**What it is**
A first-person-view racing quadcopter, flown through video goggles.

**Who needs it and why**
- A racing series that gives every pilot the same aircraft.
- Crashes are routine, so any spare must fit any aircraft.
- Spectators must be able to follow each aircraft by its colour, from above and from below.

**Volume and cost**
- 600 a year. Cost matters, but this is a middle-priced product.

**Performance**
- 17 N of thrust a rotor at full throttle.
- A 90-second race on one pack, at 1,330 W on average.
- Flying mass 1 kg, with pack and recording camera.
- Pilot's view adjustable from 30 to 45 degrees above level.
- A 100 N knock on the end of an arm leaves no permanent bend.
- Motors stop if the control link is lost.

**Size**
- Goes into a 420 x 380 x 160 mm case pocket with propellers and antennas on.

**Must work with**
- Our pack: five lithium polymer cells, 18.5 V (21 V full), 1,800 mAh, 95C, 112 x 43 x 24 mm, 245 g, XT60 plug.
- The recording camera: 38 mm square, 36 mm deep, 74 g, powered by USB.
- The pilot's camera: 22 mm square, M12 lens, M2 side threads.
- SMA antennas for 868 MHz control and 5.8 GHz video.
- A USB Micro-B plug, body 10.6 x 8.5 mm, with the covers on.

**Use**
- Dry arenas.
- Pack and recording camera come out without tools.
- Both lenses are covered while the aircraft is carried.

**Maker**
A general metal and plastics shop with machining, sheet work, moulding, casting, printing and finishing, an electronics line, and the usual catalogue suppliers. It does no composites work.

---

**What a race asks of the aircraft**

The pack holds 18.5 V x 1.8 Ah = 33 Wh. Emptied in 90 s, that is 1,330 W, or 72 A. Full throttle is the short peak and the crash is the structural case: 100 N at an arm's end is far more than the 17 N that a rotor makes. The case pocket sets the span, and the need to be seen from both sides sets what may cover the body.

**Rotor size and spacing**

I take 6 x 3.5 two-blade propellers, 152 mm across. At 17 N the ideal induced power is 17^1.5 / √(2 x 1.225 x 0.0182) = 332 W a rotor. A 5 inch propeller needs 20% more, 66 W, for the same thrust. At 17 V that alone takes the four motors from 160 A to about 175 A, and the pack gives 1.8 x 95 = 171 A. A 7 inch propeller, kept as far from the body, spans 422 mm over its discs and misses the pocket unless its blades are first turned inward.

The motors stand 218 mm apart across and 182 mm along. This leaves 30 mm between the front and rear discs, and 33 mm from the centre line to each disc, about 5 mm clear of the nose's flank.

**Torque at each rotor**

All four rotors drive directly. A 2306 motor at 2,000 rpm/V gives 4.8 mN m an ampere, so 40 A less 1.5 A idle makes 0.18 N m. The propeller is estimated to take the same 0.18 N m at 29,000 rpm, so there is no torque in hand at full throttle. The race average is 332 W a motor, against 17 V x 40 A = 680 W at full throttle. That means about 0.18 x (332 / 680)^(2/3) = 0.11 N m, which only equals the motor's lasting rating. Bursts heat it more than this average, so its winding temperature must be worked out. Two 4 x 9 x 4 mm ball bearings carry each shaft.

**Pack below, lamps above**

A pack on top would cover the surface that the stands see. Hung on edge under the frame, it would raise the aircraft by 19 mm, to 165 mm. Laid flat, it leaves the height at 146 mm to the tip of the control antenna. Two straps hold it against a rubber pad in an open bay about 51 mm wide. The price is that the aircraft lands on its strapped pack, and a pierced cell can burn. The straps therefore also hold a 3 mm polycarbonate skid plate under it, notched where they turn round its edges, so that it can't slide out. A 2 mm plate would save 5 g, but it has only (2 / 3)^3 = 0.3 of the stiffness that spreads a blow over the cells. Drop tests must still prove the thickness; the pocket leaves 14 mm for more.

**Four loose arms between two plates**

A one-piece cross is lighter in fasteners, but one bent arm scraps it. I use four arms of one shape, two of them turned over, between a 3 mm bottom plate and a 2 mm clamp plate. Each has two bolts into clinch nuts and two 3 mm dowels. The outer dowel stands in a reamed hole and the inner in a slot along the arm, so a small error in their spacing doesn't matter. A sideways knock puts 100 x 163 / 21 = 776 N on the outer dowel, 110 MPa in shear.

Carbon plate would save about 100 g by estimate, but we don't work it, and an aluminium arm also cools its speed controller. The arms are 5 mm 7075-T6. The weakest section is at the inner board screw, 61.5 mm out, where 11.6 mm of width is left: 100 N x 113.5 mm / 48.3 mm³ = 235 MPa, against a yield of about 500. The lightly loaded top plate and camera cheeks are 6061-T6, as is the clamp plate. All are routed from plate, with rounded inside corners, then anodised.

**One clear skin above, one below**

The lamps must shine through the cover. Separate covers for body and arms need joints at the shoulders, just where a crash opens them. Injection moulding would need a tool over 360 mm across its diagonal for 600 pairs a year. I form a shell and a belly from 1.5 mm smoked polycarbonate, which ends about 1 mm thick, and trim them on the router. They meet level with the top of the arms. The screw seats are drafted or open upward, so that the shell lifts off its tool.

Polycarbonate cracks when a screw squeezes it. Each of the 18 screw points therefore has a steel limiter whose 1.4 mm neck, longer than the wall, takes the clamp load.

**Lamps that can be followed**

There are 209 colour lamps: 113 on the deck, and on each arm eight facing up and sixteen facing down. The deck board slopes 5 degrees on two acetal rails. A button through the shell sets the colour.

**Two cameras in the nose**

Two 2 mm cheeks, 42 mm apart, stand in slots in the bottom and top plates. A moulded polyurethane cradle grips the recording camera and is keyed into both cheeks. With the pack out, a finger goes up the bay and pushes the camera out through the nose window. The pilot's camera turns on two M2 pivots, and a lock screw runs in an arc slot whose ends stop it at 30 and 45 degrees. A key reaches that screw through a hole in the left flank.

A black cap with a foam plug closes the window on the ground and is pulled off for flight.

**Boards, heat and leads**

Four controllers stacked in the body would release 4 x 5 W at 25 A in one place. I put one on each arm, on a 0.5 mm heat-conducting pad. Two 16 AWG leads then run out to each arm, and the three motor leads stay short.

The power board sits at the middle on the clamp plate, with a 1,000 uF capacitor tied to a tongue of that plate. The flight board stands on silicone posts in the tail. Its plugs have 3, 4, 5 and 8 ways, so none can be swapped. The 12 AWG battery leads end at a panel inlet in the bottom plate. Air comes in by the nose window and the motor openings and leaves by the bay; dry arenas allow these openings.

**Bought parts**

Motors, propellers, cameras, radios, antennas, pack, standoffs, limiters and fasteners are bought. Those with a listed mass, pack and recorder included, come to about 570 g.

**Building and opening it**

Dowels, arms and clamp plate go together first. Then come the inlet, posts, pad and straps, while both faces of the bottom plate are free. Motors, arm boards, power board and flight board follow, then the nose as a unit, the top plate with its radios, and the deck board. The belly goes on from below and the shell comes down over the motors, through openings 32 mm across flats. Antennas, propellers, pack and skid plate are last.

To open the shell, the propellers, antennas and ten screws come off. To change an arm, the belly, the deck board and the top plate must come off too, its leads be unsoldered, and the clamp plate lift so that the arm can rise 3 mm off its dowels. This loosens all four arms. That is slow pit work, and I accept it for a joint with little play.

**Check against the brief**

- 600 a year: not shown. The hours to rout 2,400 arms, form 1,200 skins and assemble must be worked out.
- Cost: not costed; to be priced before release.
- 17 N a rotor: to be tested. It is estimated for a full pack and will fall as the pack empties. A shortfall takes a stronger motor.
- 90 s at 1,330 W: missed by estimate; to be tested in a race. The pack's energy matches with nothing over at 18.5 V, but at 17 V under load it lasts 17 x 1.8 x 3,600 / 1,330 = 83 s, with no reserve for landing. It takes a larger pack, which adds to the mass, or a lower average power: which may change?
- Flying mass 1 kg: missed. The estimate is 1,142 g, 16 g of it the skid plate, mostly because of the aluminium frame. Thrust is still about six times the weight. Bought-in carbon plates would leave 1,142 - 100 = 1,042 g and cost the controllers their heat sinks. Shall we go that way and seek the last 42 g elsewhere, or keep the metal?
- Pilot's view: met, 30 to 45 degrees between stops.
- 100 N knock: the arm holds at 235 MPa. The clamp plate's 2 mm ears also carry the reaction, so their stress must be worked out against a yield of about 275 MPa, and the joint tested.
- Loss of link: the flight board disarms the motors; to be tested.
- Case pocket: met, 370 x 334 x 146 mm, with 14 mm of height left should the skid plate have to be thicker.
- Any spare on any aircraft: not shown. The slots take 0.3 mm of error either way in the dowels' spacing, but an arm's bolts have only 0.1 mm all round, so the hole tolerances must be added up; the formed skins are to be tested.
- Seen from above and below: lamps face both ways; range to be tested.
- Pack and recording camera out without tools: met. Straps and plug open by hand, and the 38 mm camera passes the 43 mm window.
- Pack, recorder and antennas: met. The strapped pack is 46 mm wide in a 51 mm bay, USB feeds the recorder its 0.5 A, and both antenna sockets are SMA.
- USB with covers on: met, through a 16 x 10 mm slot, with the propeller blade above it turned aside.
- Lenses covered when carried: the 51 mm cap covers the 43 mm window; its foam's grip is to be tested.

Known weak spots:

- The XT60 inlet is sold as a 60 A plug, but its lasting rating is 30 A, and it carries 72 A on average. At an assumed 0.55 milliohm a contact, a race leaves 2 x 0.00055 x 72² x 90 = 510 J in the pair, an estimated rise of 45 K. May the pack take a larger plug?
- The 20 AWG motor leads also run above their lasting rating. Their heating must be worked out, or thicker ones fitted.
- The motor feeds have no fuse and the pack has no protection circuit. Pulling the plug is the only isolation. A lead shorted in a crash can start a fire. Racers commonly fly unfused, but the hazard stays open: shall we add a main fuse, with its mass? The handbook must also tell crews to unplug a crashed aircraft first, and to keep sand at hand for one that smokes.

The aircraft can't be released until drop tests have proved the skid plate and the points above are settled. Pack and frame stay as drawn until you answer on race time and mass.

design.py (build123d, millimetres) builds the pieces and their assembly, and ends with product, the parts list, where each made piece names the folder of its shop programs. Its other words: bodies: what moves as one, the first standing still; joins: how the copies of a body hold; joints: a tree, each at 0 in the pose drawn; holds_by: the pair that keeps a setting, or hand, or load; loose: taken away before the rest moves; flexible: thin and springy; stops: copies that meet at the end of a range; cables: drawn only; order: each copy with the way it comes from, and how far; show: about six seconds of the product at work; in_place: wound, tied or threaded where it sits; yearly: how many are made in a year; spec: the ratings, loads, sizes and flows of such a product; drives: what moves each axis; tools: tool points with their payload; balances: it walks, flies, swims or balances. Part 1 of 2:

FILE: design.py
"""FPV racing quadcopter. The nose points to -y; +x is the aircraft's left."""
import functools
from math import acos, atan2, cos, degrees, hypot, pi, radians, sin, tan

from build123d import *


# ---- Rotor pattern and levels above the floor
MOTOR_X, MOTOR_Y = 109, 91
REACH = hypot(MOTOR_X, MOTOR_Y)
SWEEP = degrees(atan2(MOTOR_Y, MOTOR_X))
ARM_ANGLES = (-SWEEP, 180 + SWEEP, 180 - SWEEP, SWEEP)  # front left, front right, rear right, rear left
ROTORS = ("front left", "front right", "rear right", "rear left")
BOTTOM_Z, BOTTOM_T, ARM_T, CLAMP_T, TOP_T, POST_L = 30, 3, 5, 2, 2, 20
ARM_Z = BOTTOM_Z + BOTTOM_T
SPLIT = ARM_Z + ARM_T  # the shell meets the belly level with the top of the arms
TOP_Z = ARM_Z + POST_L
M3_CLEAR, M2_CLEAR, PLUG_CLEAR, SINK_D = 3.2, 2.2, 2.7, 6.8

# ---- Shell and belly. Corners of the left half are (x, y, z); those of an arm are (along, across, z)
WALL, FLANGE, FLANGE_R, ROUT_R = 1, 0.8, 4.2, 2  # the router leaves a narrow flange with round inside corners
SKIN_PLAY = 0.1  # each skin stands off the frame by this much, so that no screw squeezes it
STRETCHED, CREASE_WALL, TURN = 0.75, (1.3, 0.8), 0.4  # in walls: the least that deck and pods keep, and how the sheet turns round over sharp creases and at the screw seats
DECK_Z, DECK_SLOPE = 71.2, 5
NOSE_Y, NOSE_SLOPE, NOSE_HALF, NOSE_SIDE, NOSE_PEAK = -105.5, 54, 26, 72, 76
DECK = Location((0, 0, DECK_Z), (-DECK_SLOPE, 0, 0))
NOSE = Location((0, NOSE_Y, SPLIT), (NOSE_SLOPE, 0, 0))  # y runs up the face, z out of it
DECK_TAIL, DECK_KINK, DECK_FRONT = (26, 102.5), (26.6, 32), (19, -7.5)
TAIL_BREAK, TAIL_RIM, TAIL_BEVEL, EDGE_BEVEL = (27.1, 112, 46), (27.6, 113.5, SPLIT), 2, 1.1
FLANK_RIM, FLANK_WEB, CROTCH_RIM = (29.2, 52.5, SPLIT), (33, 51.5, SPLIT), (38.5, 8, SPLIT)
NOSE_RIM, NOSE_WEB, CHEEK_RIM = (34.3, -57, SPLIT), (38, -55.5, SPLIT), (29.7, -88, SPLIT)
SHOULDER, SHOULDER_EDGE, COLLAR = (33.4, 26.5, 61.4), (37.2, 15.5, 56), (33.5, -42.5, 51)
CROWN, CROWN_RIDGE, TEMPLE = (24.8, -45, 94), (0, -44, 97.5), (29.2, -68, 77)
RIDGE_ROOT, RIDGE_END, ARM_EAVE = (61.5, 2.7, 53), (90, 3, 52.4), (61.5, 12, 48)
POD_TOP = ((128, 13.7, 45.7), (143, 19.3, 44.4), (158, 12.7, 43.2), (179, 5.5, 41.4))
POD_RIM = ((128, 17.2, SPLIT), (143, 23.2, SPLIT), (159, 20, SPLIT), (181, 9, SPLIT))
KEEL_Z, FLOOR_Z, FLOOR, CHIN = 28, 3.6, ((26, 102), (27, 30), (27, -30), (27, -54)), (25.5, -72, 13.5)
KEEL_ROOT = ((28.2, 46, KEEL_Z), (32, 45, KEEL_Z), (34.8, 10.8, KEEL_Z), (35.5, -48, KEEL_Z), (31.8, -49.5, KEEL_Z))  # from the rear arm to the front one
POD_KEEL = ((128, 13.7, KEEL_Z), (143, 19.5, KEEL_Z), (156, 16.8, KEEL_Z))
TIP_KEEL = ((163, 14, ARM_Z - WALL), (177, 6.8, ARM_Z - WALL))
POD_OPENING = 17.3
POD_VENT = 24  # under each motor, for air and for a key to its screws
TIP_SCREW, TIP_DIMPLE = 169.5, 8.6
ROOT_SCREW, ROOT_DIMPLE, ROOT_RING, ROOT_POST_L, DIMPLE_DRAFT = 53, 7.8, 8.6, 16, 25
KEEL_DIMPLE = 9
FLANK_SCREW, FLANK_SEAT_X, FLANK_SEAT = (-48.5, 69), 30.3, 7.5
FLANK_HOLE = (FLANK_SCREW[0], FLANK_SCREW[1] - SKIN_PLAY)
LIMITER_FLANGE, LIMITER_NECK = (7, 0.5), (4.2, 1.4)  # the ring under each skin screw; its neck is longer than the formed wall, which runs 1 to 1.2 thick at the seats
SKIN_HOLE, TIP_HOLE = 4.5, 5.2  # round the rings' necks; a tip may stray 0.5 and its dowels allow 0.3
KEY_HOLE = 4  # in the left flank, for a key to the pilot camera's lock screw
WINDOW_HALF, WINDOW_SPAN = 21.5, (6, 68)  # the cameras look out here, and the cooling air comes in
VISOR_T, VISOR_FROM, VISOR_HALF = 0.8, 5.5, 25.7
VISOR_PLUG_T, VISOR_GRIP, CAP_OFF = 1.5, 0.4, 80
USB_SLOT, USB_SLOT_SIZE, USB_SLOT_R, USB_TILT = (-27.3, 85.5, 47.6), (16, 10), 2.5, 30  # passes the USB 2.0 Micro-B plug's body, 10.6 x 8.5
BUTTON_WINDOW, SMA_PASS = (10, 10), 9
TAIL_SLOT = (105.2, 12)
BAY, BAY_R = ((24.6, 98), (25.6, 47), (25.6, -53.5)), 4.2  # takes a swollen pack with its straps doubled, and two fingers beside the plug

# ---- Frame
ARM_HALF, ARM_ROOT, ARM_GAP = 12, 7, 0.1
ARM_TAPER = ((45.5, ARM_HALF), (58, 7), (128, 5), (135, 12), (149, 12), (156, 5), (175, 5))
ARM_BOLT, EAR_END = (39, 6), 44.5
DOWELS_ALONG, DOWEL, DOWEL_SEAT, DOWEL_SLIP = (12, 33), (3, 6), 2.98, 3.02  # ISO 2338 m6: tight in the bottom plate, sliding in the arm, and short of the clamp plate
DOWEL_SLOT = (3.6, 3.05)  # the inner dowel stands in a slot along the arm, so that any arm goes onto any plate
MOTOR_HOLES, SHAFT_RELIEF = (16, 19), 8  # the standard 16 x 19 mm M3 motor pattern
STACK, FLIGHT_Y = 30.5, 71  # the standard 30.5 mm M3 board pattern
PLATE_HALF, PLATE_WAIST, PLATE_FRONT_HALF, PLATE_FRONT, PLATE_TAIL = 24.4, 24, 27, -57, 103
PLATE_NOTCH = (17, -49.5)  # lets a finger reach the back of the recording camera
BOTTOM_WINDOWS = (((0, 0), (10, 22)), ((0, 56.5), (14, 14)), ((14.5, 71), (11, 19)), ((-14.5, 71), (11, 19)))
CLAMP_WAIST, CLAMP_HOLE, CLAMP_TONGUE = 23, 20, (4, 37)
PRESS_NUT, PRESS_SHANK = (6.3, 1.5), (4.2, 0.9)  # the standard self-clinching nut M3
POST_ACROSS, EDGE_BREAK = 5.5, 0.2
POSTS = [(side * x, y) for x, y in ((15, -39), (15, 45), (19, 97)) for side in (1, -1)]
STRAP_Y, STRAP_W, STRAP_T, STRAP_SLOT_X, STRAP_SLOT_W = 34, 20, 1.5, 7.5, 3.5
TOP_FRONT, TOP_NOTCH = -44.5, (10, 91)
TOP_WINDOWS = (((0, -22), (38, 24)), ((0, 33), (16, 7)), ((6.5, 65), (26, 26)), ((16, 12), (9, 20)), ((-16, 12), (9, 20)))
PLATE_R = 3

# ---- Nose: cheeks and cameras. Places are (up the face, behind it)
CHEEK_X, CHEEK_T, TAB_PLAY, RELIEF_D = 21, 2, 0.2, 1.8
FOOT_TAB, HEAD_TAB = (-52, -43), (-41.5, -37)
CHEEK_OUTLINE = ((-38, ARM_Z), (-38, 45), (-34, 49), (-34, TOP_Z), (-45.5, TOP_Z), (-45.5, 59), (-41, 65), (-41, 75), (-50, 89), (-63, 89), (-98, 41), (-92, ARM_Z))
CHEEK_WINDOW = ((-43, 38), (-43, 48), (-63, 64), (-71, 57), (-58, 38))
BRIDGE_D, BRIDGE_FLAT, BRIDGE_THREAD, BRIDGE_DRILL = 7, 2.5, 8, 10
CUBE, CUBE_DEEP, CUBE_R, CUBE_AT = 38, 36, 5, (25.5, 2.5)
CRADLE_WALL, CRADLE_DEEP, CRADLE_DRAFT, CRADLE_WINDOW, CRADLE_GRIP = 2, 30, 0.5, (28, 32), 0.4
CUBE_PORT, CUBE_PORT_UP, CUBE_PLUG = (6.9, 1.8, 5), 8, (12, 7, 8)  # USB Micro-B, and the head of its right-angle plug
KEY_W, KEY_L, KEY_H, KEY_AT = 4, 14, 1.6, 19
EYE, EYE_DEEP, EYE_AT, LENS_D, LENS_L = 22, 11, (59, 17), 14, 9
EYE_LOCK, EYE_TILT, EYE_SPACER_D, WAVE_WASHER = 7, (-6, 9), 4.5, 0.5

# ---- Motor 2306, z from the top of the arm
BELL_D, RING_T, RING_Z, CAP_Z, SEAT_Z, SHAFT_TOP = 28.6, 0.9, 5.3, 14.5, 19, 33.3
STATOR_D, STATOR_Z, STATOR_H, TEETH, TOOTH_W, MAGNETS, AIR_GAP = 23, 6.8, 6, 12, 1.8, 14, 0.2
BASE_T, TUBE_D, SHAFT_D, THREAD_D = 3.5, 11, 4, 5
BEARING_D, BEARING_W, BEARING_Z = 9, 4, (2.2, 10.5)  # 684, drawn without its balls

# ---- Propeller 6 x 3.5, two blades, bought balanced
HUB_D, HUB_H, HUB_DRAFT, PROP_BORE, PROP_PITCH, PROP_ANGLE = 13.6, 7, 0.2, 5.05, 89, 100
CAMBER = 0.025
# Radius, chord seen from above, rise over that chord at most, thickness, thickness of the trailing edge, height of the middle, sweep
# The root flares into the hub, and the sections lie on a line coned up by 1 degree, so that at full throttle it takes its 480 N as a pull, 19 MPa at most over a section
BLADE = ((3, 11.8, 0, 6, 3, 3.3, 0), (7, 11, 2, 4.6, 1.8, 3.3, 0), (12, 11, 4.2, 3.2, 0.8, 3.3, 0), (20, 13, 6.6, 2.3, 0.4, 3.3, 0), (28, 15, 8, 1.9, 0.3, 3.4, 0), (36, 16, 8, 1.65, 0.3, 3.5, 0),
         (44, 16, 8, 1.45, 0.3, 3.7, 0), (52, 15, 8, 1.25, 0.3, 3.9, 0.2), (60, 13.2, 8, 1.05, 0.25, 4.1, 0.6), (68, 10.5, 8, 0.85, 0.25, 4.4, 1.2), (75.8, 5.5, 8, 0.55, 0.2, 4.8, 2))

# ---- Boards but for the lamps
ARM_BOARD_SPAN, ARM_BOARD_W, ARM_BOARD_SCREWS, BOARD_R = (58.5, 125.5), 22, (61.5, 122.5), 1.5
FILM_T, FILM_HOLE, ESC_T, STRIP_T, STRIP_W, STRIP_SPACER = 0.5, 3, 1.2, 0.8, 12, (4, 3)
ARM_LAMPS, ARM_LAMP_FIRST, ARM_LAMP_PITCH, UNDER_ROW = 8, 66.8, 7.2, 7
STRIP_LEAD, STRIP_LINK, UNDER_LEAD = (61.5, 4.45), (61.5, -4.45), (61.5, 8.5)
POWER_SIZE, FLIGHT_SIZE, BOARD_T, NUT_H = (56, 50), (50, 40), 1.6, 2.4
POWER_FILM_T, POWER_FILM_HOLE = 0.25, 7
DAMPER, DAMPER_BORE, DAMPER_NECK, DAMPER_WASHER = (6.5, 9), 3.1, 4, 1.5
ESC_FEED, ESC_LEAD, PHASE_PADS = (62.7, 7.4), (66.5, 0), (105.6, 7)
BATTERY_PADS, CAPACITOR_Y, CAPACITOR_LEGS, ARM_FEEDS = (6.4, 17.3), 22.5, 5, ((24.5, 13), (19.5, 21.5))
CAN_D, CAN_L, BIND_Y, BIND_W, BIND_T = 12.5, 20, TOP_WINDOWS[1][0][1], 2.5, 1
CAN_RISE = CAN_D / 2 - NUT_H - BOARD_T  # it lies on the clamp plate
ARM_PLUG, LINK_PLUG, LAMP_PLUG, RECORDER_PLUG = (24.6, 5.05), (5.3, 5), (0, -20.8), (-10.7, -21.6)  # on the power board
FLIGHT_LINK, CAMERA_PLUG = (5.3, -16.6), (-7.5, -16.6)  # on the flight board
VIDEO_PLUG, RECEIVER_PLUG = (8, -7.5), (14, -7)  # upright JST SH, 6.3 high when mated: both stand under the top plate's rear window
USB_AT, BLUE_LAMP, GREEN_LAMP = (-22.3, 14.2), (-23, -16), (-23, 7.8)
POWER_Z = SPLIT + CLAMP_T + NUT_H
FLIGHT_Z = ARM_Z + NUT_H + DAMPER[1]
DECK_BOARD_T, DECK_BOARD_UNDER = 1.2, 4.4
DECK_BOARD_OUTLINE = ((PLATE_HALF, 100.3), (PLATE_HALF, 14.5), (16, -2), (16, -20))
DECK_COLUMNS, DECK_FULL_ROWS, DECK_ROWS, DECK_PITCH, DECK_FIRST = 7, 14, 19, (5.8, 5.7), 97.3
DECK_SOCKET = (-2 * DECK_PITCH[0], DECK_FIRST - 6.5 * DECK_PITCH[1])
DECK_BUTTON = (2 * DECK_PITCH[0], DECK_FIRST - 13.5 * DECK_PITCH[1])
RAIL_X, RAIL_T, RAIL_SPAN, RAIL_FOOT_SCREWS = 21.8, 5, (14, 72), (30, 54)
RAIL_PILOT, RAIL_DRILL, RAIL_CLEAR = 1.8, 12, 2.4
DECK_SCREWS, DECK_PLUG = (18, DECK_SOCKET[1]), (7, -15.5)
VIDEO_Y, RECEIVER_AT = 12, (0, 42.3)

# ---- Antennas and supply
SMA_D, SMA_PITCH, SMA_HOLE, SMA_HEX, SMA_THREAD, SMA_NUT = 6.35, 25.4 / 36, 6.5, 8, 15, 2  # SMA, 1/4-36 UNS
SMA_FLAT, SMA_FLAT_PLAY, NUT_PASS = 2.8, 0.1, 10  # the flat on a bulkhead socket's thread, from its axis
SADDLE_W, SADDLE_ROOF, SADDLE_LEG, SADDLE_PLAY, SADDLE_UNDER = 12.7, 2, 6, 0.2, 0.5
PLUG_L, PLUG_ON, FERRULE_L = 8, 4.5, 4
BRACKET_T, BRACKET_W, BRACKET_FOOT, BRACKET_BEND_Y, BRACKET_R, BRACKET_HOLE, BRACKET_TAB = 1.9, 18, 81, 92.1, 1.9, 6.8, 12.3
BRACKET_SCREWS, TAIL_LEAN = (5, 85), 42
STALK_L, CAP_D, CAP_L = 42, 16, 12.5
LEAD_D, LEAD_RISE, LEAD_R, LEAD_BEND, LEAD_RUN, WHIP_L, WHIP_LEAN, COIL_L = 3.4, 9, 20, 66, 19, 89, 24, 30
BATTERY, BATTERY_Y, PAD = (43, 112, 24), 4, (40, 46, 1.5)
SKID_T, SKID_NOTCH = 3, 3  # the notches are as deep as the straps' corners are round
XT60, XT60_Y, XT60_PINS, XT60_SCREWS, XT60_GRIP = (8.2, 16), 82, 7.2, 25, 0.06  # XT60E panel plug
XT60_FLANGE, XT60_DEEP, XT60_PLUG_H = (10, 34, 3.5), 12.5, 10
BEND, AWG_12, AWG_16, AWG_20, RIBBON, DECK_RIBBON, COAX = 3.1, 3.6, 2.6, 1.8, 0.8, 1.1, 1.13  # cables; the ribbons are 28 AWG, as JST SH contacts take it, and the deck's is 26

UP = (Align.CENTER, Align.CENTER, Align.MIN)
DOWN = (Align.CENTER, Align.CENTER, Align.MAX)
FLIP = Rot(180, 0, 0)
SIDES = (1, -1)


def on_arm(angle, along, across, z=0):
    return (Rot(0, 0, angle) * Pos(along, across, z)).position


def on_deck(x, y, z=0):
    return (DECK * Pos(x, y, z)).position


def on_nose(x, up, behind=0):
    return (NOSE * Pos(x, up, -behind)).position


def in_cheek(up, behind):
    """A place in the nose as (y, z)."""
    return tuple(on_nose(0, up, behind))[1:]


def both_halves(half):
    """An outline from its left half."""
    return [(x, y) for x, y in half] + [(-x, y) for x, y in reversed(half)]


def square(size, y=0):
    return [(a * size / 2, y + b * size / 2) for a in SIDES for b in SIDES]


def flat(points):
    """The face inside these corners, looking up."""
    area = sum(a[0] * b[1] - a[1] * b[0] for a, b in zip(points, points[1:] + points[:1]))
    return Face(Wire.make_polygon(points if area > 0 else points[::-1]))


ARM_BOLTS = [tuple(on_arm(a, ARM_BOLT[0], s * ARM_BOLT[1]))[:2] for a in ARM_ANGLES for s in SIDES]
DOWELS = [tuple(on_arm(a, along, 0))[:2] for a in ARM_ANGLES for along in DOWELS_ALONG]


# ======== Shell and belly
def fore(corner):
    """The same corner at the front arm."""
    return (corner[0], -corner[1], corner[2])


def arm_side(angle, side, corners):
    return [on_arm(angle, along, side * across, z) for along, across, z in corners]


def whole(left, across):
    """All facets: those of the left half, their mirror images, and the ones that span the middle."""
    other = lambda facet: [(-Vector(p).X, Vector(p).Y, Vector(p).Z) for p in facet]
    return [[Vector(p) for p in facet] for facet in left + [other(f) for f in left] + [[*f, *(p for p in other(f)[::-1] if p[0])] for f in across]]


def bevelled(corner):
    """A corner of the tail as two: one on the flank, one on the rear face."""
    return Vector(corner) - Vector(0, TAIL_BEVEL), Vector(corner) - Vector(TAIL_BEVEL, 0)


def rim():
    """The line where shell and belly meet."""
    pod = lambda angle: arm_side(angle, 1, POD_RIM) + arm_side(angle, -1, POD_RIM)[::-1]
    half = [*bevelled(TAIL_RIM)[::-1], FLANK_RIM, FLANK_WEB, *pod(SWEEP), CROTCH_RIM, fore(CROTCH_RIM), *pod(-SWEEP), NOSE_WEB, NOSE_RIM, CHEEK_RIM, on_nose(NOSE_HALF, 0)]
    return both_halves([tuple(p)[:2] for p in half])


def shell_facets():
    kink, front, nape = on_deck(*DECK_KINK), on_deck(*DECK_FRONT), on_deck(0, DECK_FRONT[1])
    lip, brow, peak = on_nose(NOSE_HALF, 0), on_nose(NOSE_HALF, NOSE_SIDE), on_nose(0, NOSE_PEAK)
    tail, eave = on_deck(DECK_TAIL[0] - TAIL_BEVEL, DECK_TAIL[1]), on_deck(DECK_TAIL[0], DECK_TAIL[1] - TAIL_BEVEL / 2, -TAIL_BEVEL)
    knee, foot = bevelled(TAIL_BREAK), bevelled(TAIL_RIM)
    left = [[FLANK_RIM, kink, eave, knee[0], foot[0]], [kink, tail, eave], [eave, tail, knee[1], knee[0]], [*knee, *foot[::-1]],
            [kink, SHOULDER, FLANK_RIM], [kink, front, SHOULDER], [SHOULDER, FLANK_RIM, FLANK_WEB], [COLLAR, NOSE_RIM, NOSE_WEB],
            [front, SHOULDER, fore(SHOULDER)], [SHOULDER, SHOULDER_EDGE, fore(SHOULDER_EDGE), fore(SHOULDER)],
            [SHOULDER_EDGE, CROTCH_RIM, fore(CROTCH_RIM), fore(SHOULDER_EDGE)],
            [front, fore(SHOULDER), CROWN], [CROWN, fore(SHOULDER), brow], [brow, fore(SHOULDER), TEMPLE],
            [TEMPLE, fore(SHOULDER), COLLAR, NOSE_RIM, CHEEK_RIM], [brow, TEMPLE, CHEEK_RIM, lip],
            [front, CROWN, CROWN_RIDGE, nape], [CROWN, brow, peak, CROWN_RIDGE]]
    for back, flank in ((1, [FLANK_WEB]), (-1, [NOSE_WEB, COLLAR])):
        angle, place = back * SWEEP, (lambda p: p) if back > 0 else fore
        shoulder, edge, crotch = place(SHOULDER), place(SHOULDER_EDGE), place(CROTCH_RIM)
        tops = {side: arm_side(angle, side, (RIDGE_ROOT, RIDGE_END, *POD_TOP)) for side in SIDES}
        left += [[shoulder, tops[1][0], tops[-1][0]]] + [[tops[1][k], tops[1][k + 1], tops[-1][k + 1], tops[-1][k]] for k in range(5)]
        for side in SIDES:
            root, end, *top = tops[side]
            arm_eave, *low = arm_side(angle, side, (ARM_EAVE, *POD_RIM))
            left.append([arm_eave, low[0], *(flank if side == back else [crotch, edge]), shoulder, root, end, top[0], low[0]])
            left += [[top[0], top[1], low[1], low[0]], [top[1], top[2], low[2], low[1]], [low[2], top[2], top[3], low[3]]]
        left.append(arm_side(angle, 1, (POD_TOP[3], POD_RIM[3])) + arm_side(angle, -1, (POD_RIM[3], POD_TOP[3])))
    return whole(left, [[lip, brow, peak], [nape, front, kink, tail], [tail, knee[1]], [knee[1], foot[1]]])


def belly_facets():
    floor = [(x - EDGE_BEVEL, y, FLOOR_Z) for x, y in FLOOR]
    bilge = [(x, y, FLOOR_Z + 1.5 * EDGE_BEVEL) for x, y in FLOOR]
    heel, stern, foot = bevelled(bilge[0])[0], (FLOOR[0][0] - TAIL_BEVEL, FLOOR[0][1], FLOOR_Z), bevelled(TAIL_RIM)
    chin, jaw = (CHIN[0] - EDGE_BEVEL, *CHIN[1:]), (CHIN[0] + 0.2, CHIN[1] + 0.5, CHIN[2] + 1.5 * EDGE_BEVEL)
    rear, rear_web, between, front_web, front = KEEL_ROOT
    lip = on_nose(NOSE_HALF, 0)
    left = [[rear, between, rear_web, FLANK_WEB, FLANK_RIM, foot[0], heel, bilge[1], between], [between, bilge[1], bilge[2], fore(between)], [heel, stern, foot[1], foot[0]],
            [between, CROTCH_RIM, fore(CROTCH_RIM), fore(between)], [front, fore(between), bilge[2], bilge[3], jaw, NOSE_RIM, NOSE_WEB, front_web, fore(between)],
            [jaw, NOSE_RIM, CHEEK_RIM, lip, chin],
            [heel, stern, floor[1], bilge[1]], [bilge[1], floor[1], floor[2], bilge[2]], [bilge[2], floor[2], floor[3], bilge[3]], [bilge[3], floor[3], chin, jaw]]
    for back, web, root in ((1, FLANK_WEB, rear_web), (-1, NOSE_WEB, front_web)):
        angle, place = back * SWEEP, (lambda p: p) if back > 0 else fore
        keels = {side: [root if side == back else place(between), *arm_side(angle, side, POD_KEEL + TIP_KEEL)] for side in SIDES}
        left += [[keels[1][k], keels[1][k + 1], keels[-1][k + 1], keels[-1][k]] for k in range(5)]
        for side in SIDES:
            keel, low = keels[side], [web if side == back else place(CROTCH_RIM), *arm_side(angle, side, POD_RIM)]
            left += [[keel[k], keel[k + 1], low[k + 1], low[k]] for k in range(3)] + [[low[3], keel[3], keel[4], keel[5], low[4]]]
        left.append(arm_side(angle, 1, (TIP_KEEL[1], POD_RIM[3])) + arm_side(angle, -1, (POD_RIM[3], TIP_KEEL[1])))
    spine = [foot[1], stern, *floor[1:], chin, lip]
    return whole(left, [[a, b] for a, b in zip(spine, spine[1:])])


def sewn(facets, way, wall=0):
    """The solid between the split plane and a skin of facets that faces up (way 1) or down (-1); with a wall, the room inside it."""
    key = lambda p: tuple(round(v, 4) + 0 for v in p)
    triangles = [(f[0], a, b) for f in facets for a, b in zip(f[1:], f[2:])]
    planes = {}
    for a, b, c in triangles:
        normal = (b - a).cross(c - a).normalized()
        normal *= 1 if normal.Z * way > 0 else -1
        for p, q, r in ((a, b, c), (b, c, a), (c, a, b)):
            weight = (1e4 if abs(normal.Z) > 0.9999 else 100 if abs(normal.Z) > 0.99 else 1) * (q - p).get_angle(r - p) ** 0.5  # level faces keep their wall exactly
            planes.setdefault(key(p), []).append((normal, weight))
    moved = {}
    for corner, near in planes.items():  # each corner moves to where the walls of its facets meet
        on_rim = abs(corner[2] - SPLIT) < 1e-3
        near = [(Vector(n.X, n.Y, 0) if on_rim else n, w) for n, w in near]
        u, v, w = (sum((n * (weight * n.dot(e)) for n, weight in near), e * 0.02) for e in (Vector(1, 0, 0), Vector(0, 1, 0), Vector(0, 0, 1)))
        push = sum((n * (-wall * weight * (STRETCHED if 0.99 < n.Z < 0.999 else 1)) for n, weight in near), Vector())
        step = Vector(push.dot(v.cross(w)), u.dot(push.cross(w)), u.dot(v.cross(push))) / u.dot(v.cross(w))
        if wall and not FLOOR_Z + 2 * EDGE_BEVEL < corner[2] < DECK_Z:  # the buck is built up at the creases of crown and bilge
            step *= min(1, CREASE_WALL[way < 0] * wall / step.length)
        moved[corner] = Vector(corner) + step
    faces = [Face(Wire.make_polygon([moved[key(p)] for p in t])) for t in triangles]
    foot = [moved[key((x, y, SPLIT))] for x, y in rim()]
    if wall:  # the room runs on past the split
        past = [p - Vector(0, 0, way) for p in foot]
        faces += [Face(Wire.make_polygon([foot[k - 1], foot[k], past[k], past[k - 1]])) for k in range(len(foot))]
        foot = past
    skin = Shell(faces + [Face(Wire.make_polygon(foot))])
    return Solid(skin).clean()


def flange_outline():
    with BuildSketch() as outline:
        add(flat(rim()))
        offset(amount=FLANGE + FLANGE_R)
        offset(amount=-FLANGE_R)
    return outline.sketch


def dimple(d, wall, deep=8):
    """A sunk seat for a screw, its floor at z = 0; with a wall, what the skin round it takes."""
    r = d / 2 + wall * TURN
    return Pos(0, 0, -wall) * Solid.make_cone(r, r + deep * tan(radians(DIMPLE_DRAFT)), deep)


def flank_seat(side, wall):
    """A flat for a flank screw, open upward so that the shell lifts off its tool."""
    with BuildPart() as seat:
        with BuildSketch(Plane.YZ.offset(side * (FLANK_SEAT_X - wall))):
            with Locations((FLANK_HOLE[0], FLANK_HOLE[1] + 5)):
                SlotCenterToCenter(10, FLANK_SEAT + 2 * TURN * wall, rotation=90)
        extrude(amount=side * 6, taper=-45)
    return seat.part


@functools.cache
def shell_form(wall=0):
    """The shell's outer shape, or the room inside it."""
    tips = [Pos(on_arm(angle, TIP_SCREW, 0, SPLIT + WALL)) * dimple(TIP_DIMPLE, wall) for angle in ARM_ANGLES]
    roots = [Pos(on_arm(angle, ROOT_SCREW, 0, SPLIT + ROOT_POST_L + WALL)) for angle in ARM_ANGLES]  # half sunk in the ridge, half raised on it
    raised = sewn(shell_facets(), 1, wall).fuse(*(at * FLIP * dimple(ROOT_RING, -wall, 4) for at in roots))
    return raised.cut(*tips, *(at * dimple(ROOT_DIMPLE, wall) for at in roots), *(flank_seat(side, wall) for side in SIDES))


@functools.cache
def belly_form(wall=0):
    """The belly's outer shape, or the room inside it."""
    return sewn(belly_facets(), -1, wall).cut(*(Pos(on_arm(angle, ROOT_SCREW, 0, ARM_Z - WALL)) * FLIP * dimple(KEEL_DIMPLE, wall) for angle in ARM_ANGLES))


def pod_opening(angle):
    with BuildSketch() as opening:
        RegularPolygon(POD_OPENING, 8)
        fillet(opening.vertices(), ROUT_R)
    return Rot(0, 0, angle) * Pos(REACH, 0) * opening.sketch


def deck_openings():
    """Seen from above: the button, the deck socket and the tail socket."""
    with BuildSketch() as openings:
        with Locations(tuple(on_deck(*DECK_BUTTON))[:2]):
            RectangleRounded(*BUTTON_WINDOW, ROUT_R)
        with Locations(tuple(on_deck(*DECK_SOCKET))[:2]):
            Circle(SMA_PASS / 2)
        with Locations((0, TAIL_SLOT[0])):
            SlotOverall(TAIL_SLOT[1], SMA_PASS, rotation=90)
    return openings.sketch


def nose_window(grow=0):
    with BuildSketch() as window:
        with Locations((0, sum(WINDOW_SPAN) / 2)):
            RectangleRounded(2 * (WINDOW_HALF + grow), WINDOW_SPAN[1] - WINDOW_SPAN[0] + 2 * grow, 2 * ROUT_R + grow)
    return window.sketch


def battery_bay():
    return rounded(both_halves(list(BAY)), BAY_R)


ROOT_HOLES, TIP_HOLES, POD_VENTS = ([tuple(on_arm(a, along, 0))[:2] for a in ARM_ANGLES] for along in (ROOT_SCREW, TIP_SCREW, REACH))
SKIN_HOLES = ((ROOT_HOLES, SKIN_HOLE), (TIP_HOLES, TIP_HOLE))
KEY_HOLE_AT = in_cheek(EYE_AT[0] + EYE_LOCK, EYE_AT[1])


def usb_slot():
    with BuildSketch() as slot:
        RectangleRounded(*USB_SLOT_SIZE[::-1], USB_SLOT_R)
    return slot.sketch


USB = Pos(USB_SLOT) * Rot(0, USB_TILT - 90, 0)  # in the right flank only; cut from above the rear arm


def make_shell():
    """One sheet of smoked polycarbonate over body and arms."""
    with BuildPart() as openings:
        for angle in ARM_ANGLES:
            extrude(Pos(0, 0, SPLIT) * pod_opening(angle), 15)
        extrude(Pos(0, 0, SPLIT + 5) * deck_openings(), 40)
        extrude(NOSE * nose_window(), 2, both=True)
        extrude(USB * usb_slot(), 5, both=True)
        for places, d in SKIN_HOLES:
            with Locations([(x, y, SPLIT - 1) for x, y in places]):
                Cylinder(d / 2, 22, align=UP)
        with Locations((0, *FLANK_HOLE)):
            Cylinder(SKIN_HOLE / 2, 70, rotation=(0, 90, 0))
        with Locations((FLANK_SEAT_X, *KEY_HOLE_AT)):
            Cylinder(KEY_HOLE / 2, 12, rotation=(0, 90, 0))
    with BuildPart() as shell:
        add(shell_form())
        extrude(Pos(0, 0, SPLIT) * flange_outline(), WALL)
        add(shell_form(WALL), mode=Mode.SUBTRACT)
        add(openings.part, mode=Mode.SUBTRACT)
    return shell.part


def make_belly():
    """The lower skin: troughs under the arms, a chin under the cameras, and an open bay for the battery."""
    with BuildPart() as belly:
        add(belly_form())
        extrude(Pos(0, 0, SPLIT) * flange_outline(), -WALL)
        add(belly_form(WALL), mode=Mode.SUBTRACT)
        extrude(battery_bay(), 8, mode=Mode.SUBTRACT)
        for places, d in (*SKIN_HOLES, (POD_VENTS, POD_VENT)):
            with Locations([(x, y, ARM_Z + 1) for x, y in places]):
                Cylinder(d / 2, 7, align=DOWN, mode=Mode.SUBTRACT)
    return belly.part


def visor_outline():
    with BuildSketch() as outline:
        add(flat([(-VISOR_HALF, VISOR_FROM), (VISOR_HALF, VISOR_FROM), (VISOR_HALF, NOSE_SIDE - 0.3), (0, NOSE_PEAK - 0.3), (-VISOR_HALF, NOSE_SIDE - 0.3)]))
        fillet(outline.vertices(), 0.8)
    return outline.sketch


def make_visor():
    """The black cap that guards both lenses on the ground. It is pulled off for flight."""
    with BuildPart() as visor:
        extrude(visor_outline(), VISOR_T)
    return visor.part


def make_visor_plug():
    """A foam pad on the cap's back, a little larger than the window that it is pushed into."""
    with BuildPart() as plug:
        extrude(nose_window(VISOR_GRIP), VISOR_PLUG_T)
    return plug.part


def make_limiter():
    """Its neck bears the screw's pull, so that the skin under its flange is held and not squeezed."""
    with BuildPart() as limiter:
        Cylinder(LIMITER_NECK[0] / 2, LIMITER_NECK[1], align=UP)
        with Locations((0, 0, LIMITER_NECK[1])):
            Cylinder(LIMITER_FLANGE[0] / 2, LIMITER_FLANGE[1], align=UP)
        Hole(M3_CLEAR / 2)
    return limiter.part


def rounded(corners, r):
    with BuildSketch() as outline:
        add(flat(corners))
        fillet(outline.vertices(), r)
    return outline.sketch


def arm_edge(x, side):
    """The point at x on an edge of the rear left arm."""
    return x, x * tan(radians(SWEEP)) + side * ARM_HALF / cos(radians(SWEEP))


def ear_end(x):
    """The point at x on the end of a plate's ear, which lies square across the rear left arm."""
    return x, (EAR_END - x * cos(radians(SWEEP))) / sin(radians(SWEEP))


def ahead(points):
    """The same points toward the nose, in the order of an outline."""
    return [(x, -y) for x, y in reversed(points)]


EAR = [tuple(on_arm(SWEEP, EAR_END, side * ARM_HALF))[:2] for side in SIDES] + [arm_edge(PLATE_WAIST, -1)]


def tab_slots(tab):
    with BuildSketch() as slots:
        with Locations([(side * (CHEEK_X + CHEEK_T / 2), sum(tab) / 2) for side in SIDES]):
            SlotCenterToCenter(tab[1] - tab[0] - 0.6, CHEEK_T + TAB_PLAY, rotation=90)
    return slots.sketch


def bottom_sketch():
    with BuildSketch() as plate:
        half = [(PLATE_HALF, PLATE_TAIL), ear_end(PLATE_HALF), *EAR[1:], *ahead([ear_end(PLATE_FRONT_HALF), *EAR[1:]]), (PLATE_FRONT_HALF, PLATE_FRONT),
                (PLATE_NOTCH[0], PLATE_FRONT), PLATE_NOTCH]
        add(rounded(both_halves(half), PLATE_R))
        with Locations([(a * STRAP_SLOT_X, b * STRAP_Y) for a in SIDES for b in SIDES]):
            SlotCenterToCenter(STRAP_W, STRAP_SLOT_W, rotation=90, mode=Mode.SUBTRACT)
        with Locations((0, XT60_Y)):
            RectangleRounded(XT60[0] + 0.6, XT60[1] + 0.6, 1.8, mode=Mode.SUBTRACT)
        for at, size in BOTTOM_WINDOWS:
            with Locations(at):
                RectangleRounded(*size, PLATE_R, mode=Mode.SUBTRACT)
        add(tab_slots(FOOT_TAB), mode=Mode.SUBTRACT)
    return plate.sketch


SUNK_SCREWS = ARM_BOLTS + square(STACK) + square(STACK, FLIGHT_Y) + POSTS
PLUG_SCREWS = [(0, XT60_Y + side * XT60_SCREWS / 2) for side in SIDES]


def make_bottom_plate():
    """The heads over the battery lie flush."""
    with BuildPart() as plate:
        extrude(bottom_sketch(), BOTTOM_T)
        with Locations([Pos(x, y) * FLIP for x, y in SUNK_SCREWS]):
            CounterSinkHole(M3_CLEAR / 2, SINK_D / 2, counter_sink_angle=90)
        with Locations(PLUG_SCREWS):
            Hole(PLUG_CLEAR / 2)
        with Locations(DOWELS):
            Hole(DOWEL_SEAT / 2)
    return plate.part


def arm_sketch():
    """Along +x from the aircraft's middle. It tapers with its bending moment, and the mitred root butts against its neighbours."""
    mitre = lambda angle, along=None, across=None: (along, along * tan(radians(angle))) if along else (across / tan(radians(angle)), across)
    back = lambda p, angle: (p[0] + ARM_GAP / sin(radians(abs(angle))), p[1])
    root = [back(mitre(a, **given), a) for a, given in ((-SWEEP, dict(across=-ARM_HALF)), (-SWEEP, dict(along=ARM_ROOT)), (90 - SWEEP, dict(along=ARM_ROOT)), (90 - SWEEP, dict(across=ARM_HALF)))]
    with BuildSketch() as arm:
        add(rounded([*root, *ARM_TAPER, *((u, -v) for u, v in ARM_TAPER[::-1])], PLATE_R))
        with Locations((REACH, 0)):
            with PolarLocations(sum(MOTOR_HOLES) / 4, 4, 45):
                SlotCenterToCenter((MOTOR_HOLES[1] - MOTOR_HOLES[0]) / 2, M3_CLEAR, mode=Mode.SUBTRACT)
            Circle(SHAFT_RELIEF / 2, mode=Mode.SUBTRACT)
    return arm.sketch


ARM_M3_HOLES = [tuple(on_arm(-SWEEP, STACK / 2, STACK / 2))[:2], *((ARM_BOLT[0], side * ARM_BOLT[1]) for side in SIDES), (ROOT_SCREW, 0), (TIP_SCREW, 0)]
ARM_M2_HOLES, ARM_DOWELS = ([(along, 0) for along in places] for places in (ARM_BOARD_SCREWS, DOWELS_ALONG[1:]))


def dowel_slot():
    with BuildSketch() as slot:
        with Locations((DOWELS_ALONG[0], 0)):
            SlotOverall(*DOWEL_SLOT)
    return slot.sketch


def make_arm():
    """One shape for all four; two are turned over."""
    with BuildPart() as arm:
        extrude(arm_sketch(), ARM_T)
        with Locations(ARM_M3_HOLES):
            Hole(M3_CLEAR / 2)
        with Locations(ARM_M2_HOLES):
            Hole(M2_CLEAR / 2)
        with Locations(ARM_DOWELS):
            Hole(DOWEL_SLIP / 2)
        extrude(dowel_slot(), ARM_T, mode=Mode.SUBTRACT)
    return arm.part


def clamp_sketch():
    inner = (CLAMP_WAIST - ARM_HALF / cos(radians(SWEEP))) / tan(radians(SWEEP))
    with BuildSketch() as plate:
        add(rounded(both_halves([CLAMP_TONGUE, (CLAMP_TONGUE[0], CLAMP_WAIST), (inner, CLAMP_WAIST), *EAR, *ahead(EAR), (inner, -CLAMP_WAIST)]), PLATE_R))
        Circle(CLAMP_HOLE / 2, mode=Mode.SUBTRACT)
    return plate.sketch


def make_clamp_plate():
    """The tongue at its rear carries and cools the capacitor."""
    with BuildPart() as plate:
        extrude(clamp_sketch(), CLAMP_T)
        with Locations(square(STACK)):
            Hole(M3_CLEAR / 2)
        with Locations(ARM_BOLTS):
            Hole(PRESS_SHANK[0] / 2)
    return plate.part


DECK_SMA = DECK * Pos(*DECK_SOCKET, -DECK_BOARD_UNDER - SADDLE_UNDER - SADDLE_ROOF)  # the face that the deck socket's flange bears on
SADDLE_HALF = (SMA_HEX + SADDLE_PLAY) / 2
SADDLE_FEET = [(DECK_SOCKET[0], DECK_SMA.position.Y + side * (SADDLE_HALF + SADDLE_LEG / 2)) for side in SIDES]


def top_sketch():
    half, notch_y = TOP_NOTCH
    with BuildSketch() as plate:
        add(rounded(both_halves([(half, notch_y), (half, PLATE_TAIL - 1), (PLATE_HALF, PLATE_TAIL - 1), (PLATE_HALF, -22), (PLATE_FRONT_HALF, -30), (PLATE_FRONT_HALF, TOP_FRONT)]), 2))
        for at, size in TOP_WINDOWS:
            with Locations(at):
                RectangleRounded(*size, PLATE_R, mode=Mode.SUBTRACT)
        with Locations((DECK_SOCKET[0] + 3, DECK_SMA.position.Y)):  # for the deck socket's elbow and lead
            SlotCenterToCenter(6, 5, mode=Mode.SUBTRACT)
        fillet([v for v in plate.vertices(Select.LAST) if v.X > DECK_SOCKET[0] + 1], 1)
        add(tab_slots(HEAD_TAB), mode=Mode.SUBTRACT)
    return plate.sketch


BRACKET_HOLES = [(side * BRACKET_SCREWS[0], BRACKET_SCREWS[1]) for side in SIDES]
RAIL_FEET = [(side * RAIL_X, y) for side in SIDES for y in RAIL_FOOT_SCREWS]
TOP_M3_HOLES = POSTS + square(STACK, VIDEO_Y) + SADDLE_FEET


def make_top_plate():
    with BuildPart() as plate:
        extrude(top_sketch(), TOP_T)
        with Locations(TOP_M3_HOLES):
            Hole(M3_CLEAR / 2)
        with Locations(RAIL_FEET + BRACKET_HOLES):
            Hole(RAIL_CLEAR / 2)
    return plate.part


def post_profile(length, d, bore):
    """Half section (radius, z) of a turned post, its edges broken."""
    r, b, c = d / 2, bore / 2, EDGE_BREAK
    return [(b, 0), (r - c, 0), (r, c), (r, length - c), (r - c, length), (b, length)]


BRIDGE_HALF = FLANK_SEAT_X - WALL - SKIN_PLAY


def make_nose_bridge():
    """Reaches through the cheeks to take the shell's flank screws. The flat at each end keys it in a cheek, and the flats' ends space the two."""
    with BuildPart() as bridge:
        with BuildSketch(Plane.XZ):
            add(flat(post_profile(2 * BRIDGE_HALF, BRIDGE_D, 0)))
        revolve(axis=Axis.Z)
        for end in (Pos(0, 0, 2 * BRIDGE_HALF), Rot(0, 180, 0)):
            with Locations(end):
                Cylinder(3 / 2, BRIDGE_THREAD, align=DOWN, mode=Mode.SUBTRACT)
                Cylinder(2.5 / 2, BRIDGE_DRILL, align=DOWN, mode=Mode.SUBTRACT)
            with Locations(end * Pos(0, BRIDGE_FLAT)):
                Box(BRIDGE_D, BRIDGE_D, BRIDGE_HALF - CHEEK_X, align=(Align.CENTER, Align.MIN, Align.MAX), mode=Mode.SUBTRACT)
    return bridge.part


def spacer(d, length):
    with BuildPart() as bush:
        with BuildSketch(Plane.XZ):
            add(flat(post_profile(length, d, M2_CLEAR)))
        revolve(axis=Axis.Z)
    return bush.part


EYE_SPACER_L = CHEEK_X - EYE / 2


def make_camera_spacer():
    return spacer(EYE_SPACER_D, EYE_SPACER_L)


def make_strip_spacer():
    return spacer(*STRIP_SPACER)


# ======== Nose
EYE_PIVOT = in_cheek(*EYE_AT)
HEAD = [(HEAD_TAB[1], TOP_Z), (HEAD_TAB[1], TOP_Z + TOP_T), (HEAD_TAB[0], TOP_Z + TOP_T), (HEAD_TAB[0], TOP_Z)]
FOOT = [(FOOT_TAB[0], ARM_Z), (FOOT_TAB[0], BOTTOM_Z), (FOOT_TAB[1], BOTTOM_Z), (FOOT_TAB[1], ARM_Z)]
RELIEFS = (HEAD[0], HEAD[3], FOOT[0], FOOT[3])  # drilled, so that the plates seat in the tabs' corners
CHEEK_HOLES = (([EYE_PIVOT], M2_CLEAR), (RELIEFS, RELIEF_D))


def d_hole(d, flat_at, corner_r=0):
    """A round hole with a flat toward +y."""
    with BuildSketch() as hole:
        Circle(d / 2)
        split(bisect_by=Plane.XZ.offset(-flat_at))
        if corner_r:
            fillet([v for v in hole.vertices() if v.Y > flat_at / 2], corner_r)
    return hole.sketch


def cheek_sketch():
    """In (y, z). The ends of the arc slot stop the pilot's camera at 30 and 45 degrees."""
    back, rest = CHEEK_OUTLINE[:4], CHEEK_OUTLINE[4:]
    play = degrees((M2_CLEAR - 2) / 2 / EYE_LOCK)
    with BuildSketch() as cheek:
        add(flat([*back, *HEAD, *rest, *FOOT]))
        fillet([v for v in cheek.vertices() if (round(v.X, 3), round(v.Y, 3)) in back[1:3] + rest[1:]], PLATE_R)
        fillet([v for v in cheek.vertices() if (round(v.X, 3), round(v.Y, 3)) == rest[0]], RELIEF_D / 2)
        with BuildLine(mode=Mode.PRIVATE) as swing:
            CenterArc(EYE_PIVOT, EYE_LOCK, NOSE_SLOPE - EYE_TILT[1] + play, EYE_TILT[1] - EYE_TILT[0] - 2 * play)
        SlotArc(swing.line.edge(), M2_CLEAR, mode=Mode.SUBTRACT)
        with Locations(in_cheek(CUBE_AT[0], CUBE_AT[1] + CUBE_DEEP + CRADLE_WALL - KEY_AT)):
            SlotOverall(KEY_L + 0.1, KEY_W + 0.1, rotation=NOSE_SLOPE - 90, mode=Mode.SUBTRACT)
        add(rounded(list(CHEEK_WINDOW), PLATE_R), mode=Mode.SUBTRACT)
        add(Pos(FLANK_SCREW) * d_hole(BRIDGE_D + TAB_PLAY, BRIDGE_FLAT + TAB_PLAY / 2, RELIEF_D / 2), mode=Mode.SUBTRACT)
    return cheek.sketch


def make_cheek():
    with BuildPart() as cheek:
        extrude(cheek_sketch(), CHEEK_T)
        for places, d in CHEEK_HOLES:
            with Locations(*places):
                Hole(d / 2)
    return cheek.part


def make_camera_cradle():
    """A soft cup that grips the recording camera; a key on each side lies in a cheek. Its back is at z = 0."""
    size, lean = CUBE + 2 * CRADLE_WALL, tan(radians(CRADLE_DRAFT))
    with BuildPart() as cradle:
        with BuildSketch(Plane.XY.offset(KEY_AT)) as waist:
            RectangleRounded(size, size, CUBE_R + CRADLE_WALL)
        extrude(waist.sketch, CRADLE_DEEP - KEY_AT, taper=CRADLE_DRAFT)
        extrude(waist.sketch, KEY_AT, dir=(0, 0, -1), taper=CRADLE_DRAFT)
        for side in SIDES:
            with BuildSketch(Plane.YZ.offset(side * (size / 2 - 1))):
                with Locations((0, KEY_AT)):
                    SlotOverall(KEY_L, KEY_W, rotation=90)
            extrude(amount=side * (1 + KEY_H))
        grip = CUBE - 2 * lean * (CRADLE_DEEP - CRADLE_WALL) - CRADLE_GRIP
        with BuildSketch(Plane.XY.offset(CRADLE_WALL)):
            RectangleRounded(grip, grip, CUBE_R)
        extrude(amount=CRADLE_DEEP, taper=-CRADLE_DRAFT, mode=Mode.SUBTRACT)
        with BuildSketch():  # for the camera's plug, and for a finger that reaches up the empty bay to push the camera out of the nose
            RectangleRounded(*CRADLE_WINDOW, PLATE_R)
        extrude(amount=CRADLE_WALL, mode=Mode.SUBTRACT)
    return cradle.part


def make_recording_camera():
    with BuildPart() as camera:
        with BuildSketch():
            RectangleRounded(CUBE, CUBE, CUBE_R)
        extrude(amount=CUBE_DEEP)
        chamfer(camera.edges().filter_by(Plane.XY), 1)
        with Locations((0, 0, CUBE_DEEP)):
            Cylinder(9, 1, align=DOWN, mode=Mode.SUBTRACT)
            Cylinder(6, 1, align=DOWN)
        with Locations((0, CUBE_PORT_UP)):
            Box(*CUBE_PORT, align=UP, mode=Mode.SUBTRACT)
    return camera.part


def make_recorder_plug():
    """Its nose points along +z, and its lead leaves toward -x."""
    with BuildPart() as plug:
        Box(*CUBE_PLUG, align=DOWN)
        fillet(plug.edges().filter_by(Axis.Z), 1.5)
        Box(*CUBE_PORT, align=UP)
    return plug.part


def make_pilot_camera():
    """It looks along +z and tilts about x. The lens is a standard M12."""
    with BuildPart() as camera:
        Box(EYE, EYE, EYE_DEEP)
        fillet(camera.edges().filter_by(Axis.Z), 1.5)
        with Locations((0, 0, EYE_DEEP / 2)):
            Cylinder(12 / 2, 4, align=UP)
        with Locations((0, 0, EYE_DEEP / 2 + 3)):
            Cylinder(LENS_D / 2, LENS_L - 3, align=UP)
        with Locations((0, 0, EYE_DEEP / 2 + LENS_L)):
            Cone(4, 5.5, 0.8, align=DOWN, mode=Mode.SUBTRACT)
        with Locations((0, -7, -EYE_DEEP / 2)):
            Box(8, 3.5, 2, align=DOWN)
        with Locations([Pos(side * EYE / 2, y) * Rot(0, side * 90, 0) for side in SIDES for y in (0, EYE_LOCK)]):
            Cylinder(2 / 2, 5, align=DOWN, mode=Mode.SUBTRACT)
    return camera.part


# ======== Motor, bought as a unit. Its leads leave toward -x
MOTOR_SCREWS = [tuple(on_arm(45 + 90 * k, MOTOR_HOLES[k % 2] / 2, 0))[:2] for k in range(4)]
BEARING_TOP = BEARING_Z[1] + BEARING_W
BELL_FOOT = BEARING_TOP + 0.6


def make_motor_base():
    with BuildPart() as base:
        with BuildSketch():
            Circle(BELL_D / 2)
            with PolarLocations(13.2, 4):
                Circle(5.2, mode=Mode.SUBTRACT)
        extrude(amount=BASE_T)
        with BuildSketch(Plane.XY.offset(BASE_T - 0.5)):
            Circle(BELL_D / 2)
            Circle(BELL_D / 2 - 1.2, mode=Mode.SUBTRACT)
        extrude(amount=RING_Z - BASE_T)
        Cylinder(TUBE_D / 2, BEARING_TOP, align=UP)
        Cylinder(TUBE_D / 2 + 0.6, STATOR_Z, align=UP)
        Hole(BEARING_D / 2 - 0.6)
        Cylinder(BEARING_D / 2, BEARING_Z[0] + BEARING_W, align=UP, mode=Mode.SUBTRACT)
        with Locations((0, 0, BEARING_Z[1])):
            Cylinder(BEARING_D / 2, BEARING_W, align=UP, mode=Mode.SUBTRACT)
        with Locations(MOTOR_SCREWS):
            Cylinder(3 / 2, BASE_T, align=UP, mode=Mode.SUBTRACT)
    return base.part


def make_motor_stator():
    """A stack of 0.2 mm laminations."""
    with BuildPart() as stator:
        with BuildSketch(Plane.XY.offset(STATOR_Z)):
            Circle(STATOR_D / 2)
            Circle(STATOR_D / 2 - 0.7, mode=Mode.SUBTRACT)
            with PolarLocations(STATOR_D / 2, TEETH, 180 / TEETH):
                Rectangle(3, 1.4, mode=Mode.SUBTRACT)
            with PolarLocations(8.7, TEETH):
                Rectangle(4.8, TOOTH_W)
            Circle(6.8)
            Circle(TUBE_D / 2, mode=Mode.SUBTRACT)
        extrude(amount=STATOR_H)
    return stator.part


def make_motor_winding():
    """Twelve coils, joined below by their links."""
    with BuildPart() as winding:
        with Locations((0, 0, STATOR_Z + STATOR_H / 2)):
            with PolarLocations(8.75, TEETH):
                Box(3.5, 3.5, STATOR_H + 2.6)
                Box(3.5, TOOTH_W, STATOR_H, mode=Mode.SUBTRACT)
        with BuildSketch(Plane.XY.offset(STATOR_Z - 1.9)):
            Circle(8.6)
            Circle(7.4, mode=Mode.SUBTRACT)
        extrude(amount=0.8)
    return winding.part


def tube(outer, bore, length, z=0):
    with BuildPart() as ring:
        with Locations((0, 0, z)):
            Cylinder(outer / 2, length, align=UP)
        Hole(bore / 2)
    return ring.part

def make_motor_ring():
    return tube(BELL_D, BELL_D - 2 * RING_T, CAP_Z - RING_Z, RING_Z)


def make_motor_magnets():
    """Fourteen arc magnets, with the glue between them."""
    with BuildPart() as magnets:
        with BuildSketch(Plane.XY.offset(STATOR_Z - 0.5)):
            Circle(BELL_D / 2 - RING_T)
            Circle(STATOR_D / 2 + AIR_GAP, mode=Mode.SUBTRACT)
            with PolarLocations(STATOR_D / 2, MAGNETS):
                Rectangle(3.2, 1, mode=Mode.SUBTRACT)
        extrude(amount=STATOR_H + 1)
    return magnets.part


def make_motor_bell():
    r = BELL_D / 2
    with BuildPart() as bell:
        with BuildSketch(Plane.XZ):
            add(flat([(THREAD_D / 2, BELL_FOOT), (5, BELL_FOOT), (6, 16.8), (r - 2.4, 15.8), (r - RING_T - 0.3, CAP_Z - 1.2),
                      (r - RING_T, CAP_Z - 1.2), (r - RING_T, CAP_Z), (r, CAP_Z), (r, 16.2), (r - 1.4, 17.4), (7.5, 18.4), (7, SEAT_Z), (THREAD_D / 2, SEAT_Z)]))
        revolve(axis=Axis.Z)
        with BuildSketch(Plane.XY.offset(CAP_Z)):
            with PolarLocations(9.6, 6):
                SlotOverall(6.4, 3.6, rotation=90)
        extrude(amount=5, mode=Mode.SUBTRACT)
    return bell.part


def make_motor_shaft():
    """With the collar under the bell and the clip that keeps it in. The M5 thread is the standard propeller seat."""
    clip, r, t = BEARING_Z[0] - 0.7, SHAFT_D / 2, THREAD_D / 2
    with BuildPart() as shaft:
        with BuildSketch(Plane.XZ):
            add(flat([(0, 0.5), (r, 0.5), (r, clip), (2.9, clip), (2.9, BEARING_Z[0]), (r, BEARING_Z[0]), (r, BEARING_TOP), (3.2, BEARING_TOP), (3.2, BELL_FOOT), (t, BELL_FOOT),
                      (t, SHAFT_TOP - 0.5), (t - 0.5, SHAFT_TOP), (0, SHAFT_TOP)]))
        revolve(axis=Axis.Z)
    return shaft.part


# ======== Propellers
def blade_section(station, hand):
    """An aerofoil with a round nose. On the blade along +x, the leading edge is toward +y."""
    r, chord, most, thick, tail, height, sweep = station
    rise = min(chord * PROP_PITCH / (2 * pi * r), most)

    def spot(u, side):  # u runs from 0 at the nose to 1 at the tail
        half = 1.3 * (thick - tail / 3) * u ** 0.5 * (1 - u) + tail / 2 * u
        return Vector(r, hand * ((0.5 - u) * chord - sweep), height + (0.5 - u) * rise + 4 * CAMBER * chord * u * (1 - u) + side * half)

    spots = [spot((k / 5) ** 2, -1 if k < 0 else 1) for k in range(-5, 6)]
    return Wire([Edge.make_spline(spots, parameters=list(range(len(spots)))), Edge.make_line(spots[-1], spots[0])])


def propeller(hand):
    """hand 1 turns anticlockwise from above, -1 is its mirror image."""
    blade = Solid.make_loft([blade_section(station, hand) for station in BLADE])
    with BuildPart() as prop:
        with BuildSketch(Plane.XZ):
            add(flat([(0, 0), (HUB_D / 2 - HUB_DRAFT, 0), (HUB_D / 2, HUB_H / 2), (HUB_D / 2 - HUB_DRAFT, HUB_H), (0, HUB_H)]))
        revolve(axis=Axis.Z)
        with PolarLocations(0, 2):
            add(blade)
        Hole(PROP_BORE / 2)
    return prop.part


def make_propeller_ccw():
    return propeller(1)


def make_propeller_cw():
    return propeller(-1)


# ======== Boards. Those on the arms lie along +x, measured from the aircraft's middle
def arm_board_sketch(width, hole=M2_CLEAR):
    with BuildSketch() as board:
        with Locations((sum(ARM_BOARD_SPAN) / 2, 0)):
            RectangleRounded(ARM_BOARD_SPAN[1] - ARM_BOARD_SPAN[0], width, BOARD_R)
        with Locations(ARM_M2_HOLES):
            Circle(hole / 2, mode=Mode.SUBTRACT)
    return board.sketch


def stack_sketch(size, hole=M3_CLEAR):
    with BuildSketch() as board:
        RectangleRounded(*size, BOARD_R)
        with Locations(square(STACK)):
            Circle(hole / 2, mode=Mode.SUBTRACT)
    return board.sketch


QUARTERS = ((1, -1), (-1, -1), (-1, 1), (1, 1))  # the signs of x and y at each arm


def arm_feeds(k):
    """Where arm k's plus and minus leads leave the power board."""
    left, rear = QUARTERS[k]
    return [(left * x, rear * y) for x, y in ARM_FEEDS][::-left * rear]


DECK_HOLES = [(side * RAIL_X, y) for side in SIDES for y in DECK_SCREWS]


def deck_board_sketch():
    with BuildSketch() as board:
        add(rounded(both_halves(list(DECK_BOARD_OUTLINE)), BOARD_R))
        with Locations((0, DECK_BOARD_OUTLINE[0][1] + 1.5)):  # room for the tail socket
            Circle(4, mode=Mode.SUBTRACT)
        with Locations(DECK_HOLES):
            Circle(RAIL_CLEAR / 2, mode=Mode.SUBTRACT)
        with Locations(DECK_SOCKET):  # the socket and its nut pass without touching
            Circle(NUT_PASS / 2, mode=Mode.SUBTRACT)
    return board.sketch


def deck_lamps():
    """The lamps' places row by row, with gaps at the two sockets and the button: 113, and 209 with the arms' 96."""
    gaps = {(0, 0), (2, 13), (3, 13), (2, 14), *((column, row) for column in (-3, -2, -1) for row in (6, 7))}
    half = lambda row: DECK_COLUMNS // 2 - (row >= DECK_FULL_ROWS)
    return [[(c * DECK_PITCH[0], DECK_FIRST - row * DECK_PITCH[1]) for c in range(-half(row), half(row) + 1) if (c, row) not in gaps] for row in range(DECK_ROWS)]


def sheet(sketch, thickness):
    with BuildPart() as piece:
        extrude(sketch, thickness)
    return piece.part


def make_speed_controller():
    return sheet(arm_board_sketch(ARM_BOARD_W), ESC_T)


def make_arm_lamp_strip():
    return sheet(arm_board_sketch(STRIP_W), STRIP_T)


def make_under_lamp_board():
    return sheet(arm_board_sketch(ARM_BOARD_W), STRIP_T)


def make_insulator():
    """A pad of heat-conducting silicone: it insulates each board from its arm, and makes the arm its heat sink."""
    return sheet(arm_board_sketch(ARM_BOARD_W, FILM_HOLE), FILM_T)


def make_power_board():
    return sheet(stack_sketch(POWER_SIZE), BOARD_T)


def make_power_film():
    """Stuck on the clamp plate, under the power board's wire ends."""
    return sheet(stack_sketch(POWER_SIZE, POWER_FILM_HOLE), POWER_FILM_T)


def make_flight_board():
    return sheet(stack_sketch(FLIGHT_SIZE, DAMPER_NECK), BOARD_T)


def make_damper():
    """Its neck lines the flight board's hole and a soft washer lies on top, so that no steel touches the gyro's board."""
    with BuildPart() as damper:
        Cylinder(DAMPER[0] / 2, DAMPER[1], align=UP)
        Cylinder(DAMPER_NECK / 2, DAMPER[1] + BOARD_T, align=UP)
        Hole(DAMPER_BORE / 2)
    return damper.part


def make_deck_lamp_board():
    return sheet(deck_board_sketch(), DECK_BOARD_T)


def under_deck(y):
    """The underside of the deck board as (y, height above the top plate)."""
    p = on_deck(0, y, -DECK_BOARD_UNDER)
    return p.Y, p.Z - TOP_Z - TOP_T


def rail_sketch():
    front, rear = (under_deck(y) for y in RAIL_SPAN)
    return rounded([(front[0], 0), (rear[0], 0), rear, front], 1)


def make_deck_rail():
    """A wedge that gives the lamp board the deck's slope. It lies flat here."""
    with BuildPart() as rail:
        extrude(rail_sketch(), RAIL_T)
        with Locations([Pos(y, 0, RAIL_T / 2) * Rot(90, 0, 0) for y in RAIL_FOOT_SCREWS]):
            Cylinder(RAIL_PILOT / 2, RAIL_DRILL, align=DOWN, mode=Mode.SUBTRACT)
        with Locations([Pos(*under_deck(y), RAIL_T / 2) * Rot(0, 0, -DECK_SLOPE) * Rot(-90, 0, 0) for y in DECK_SCREWS]):
            Cylinder(RAIL_PILOT / 2, RAIL_DRILL, align=DOWN, mode=Mode.SUBTRACT)
    return rail.part


def make_video_transmitter():
    with BuildPart() as unit:
        with BuildSketch(Plane.XY.offset(1)):
            RectangleRounded(36, 36, 2.75)
        extrude(amount=1.2)
        with Locations(square(STACK)):
            Cylinder(2.7, 1, align=UP)
            Hole(M3_CLEAR / 2)
        Box(22, 28, 5.5, align=UP)
    return unit.part


def make_receiver():
    with BuildPart() as unit:
        Box(22, 13, 4, align=UP)
        fillet(unit.edges().filter_by(Axis.Y), 1)
    return unit.part
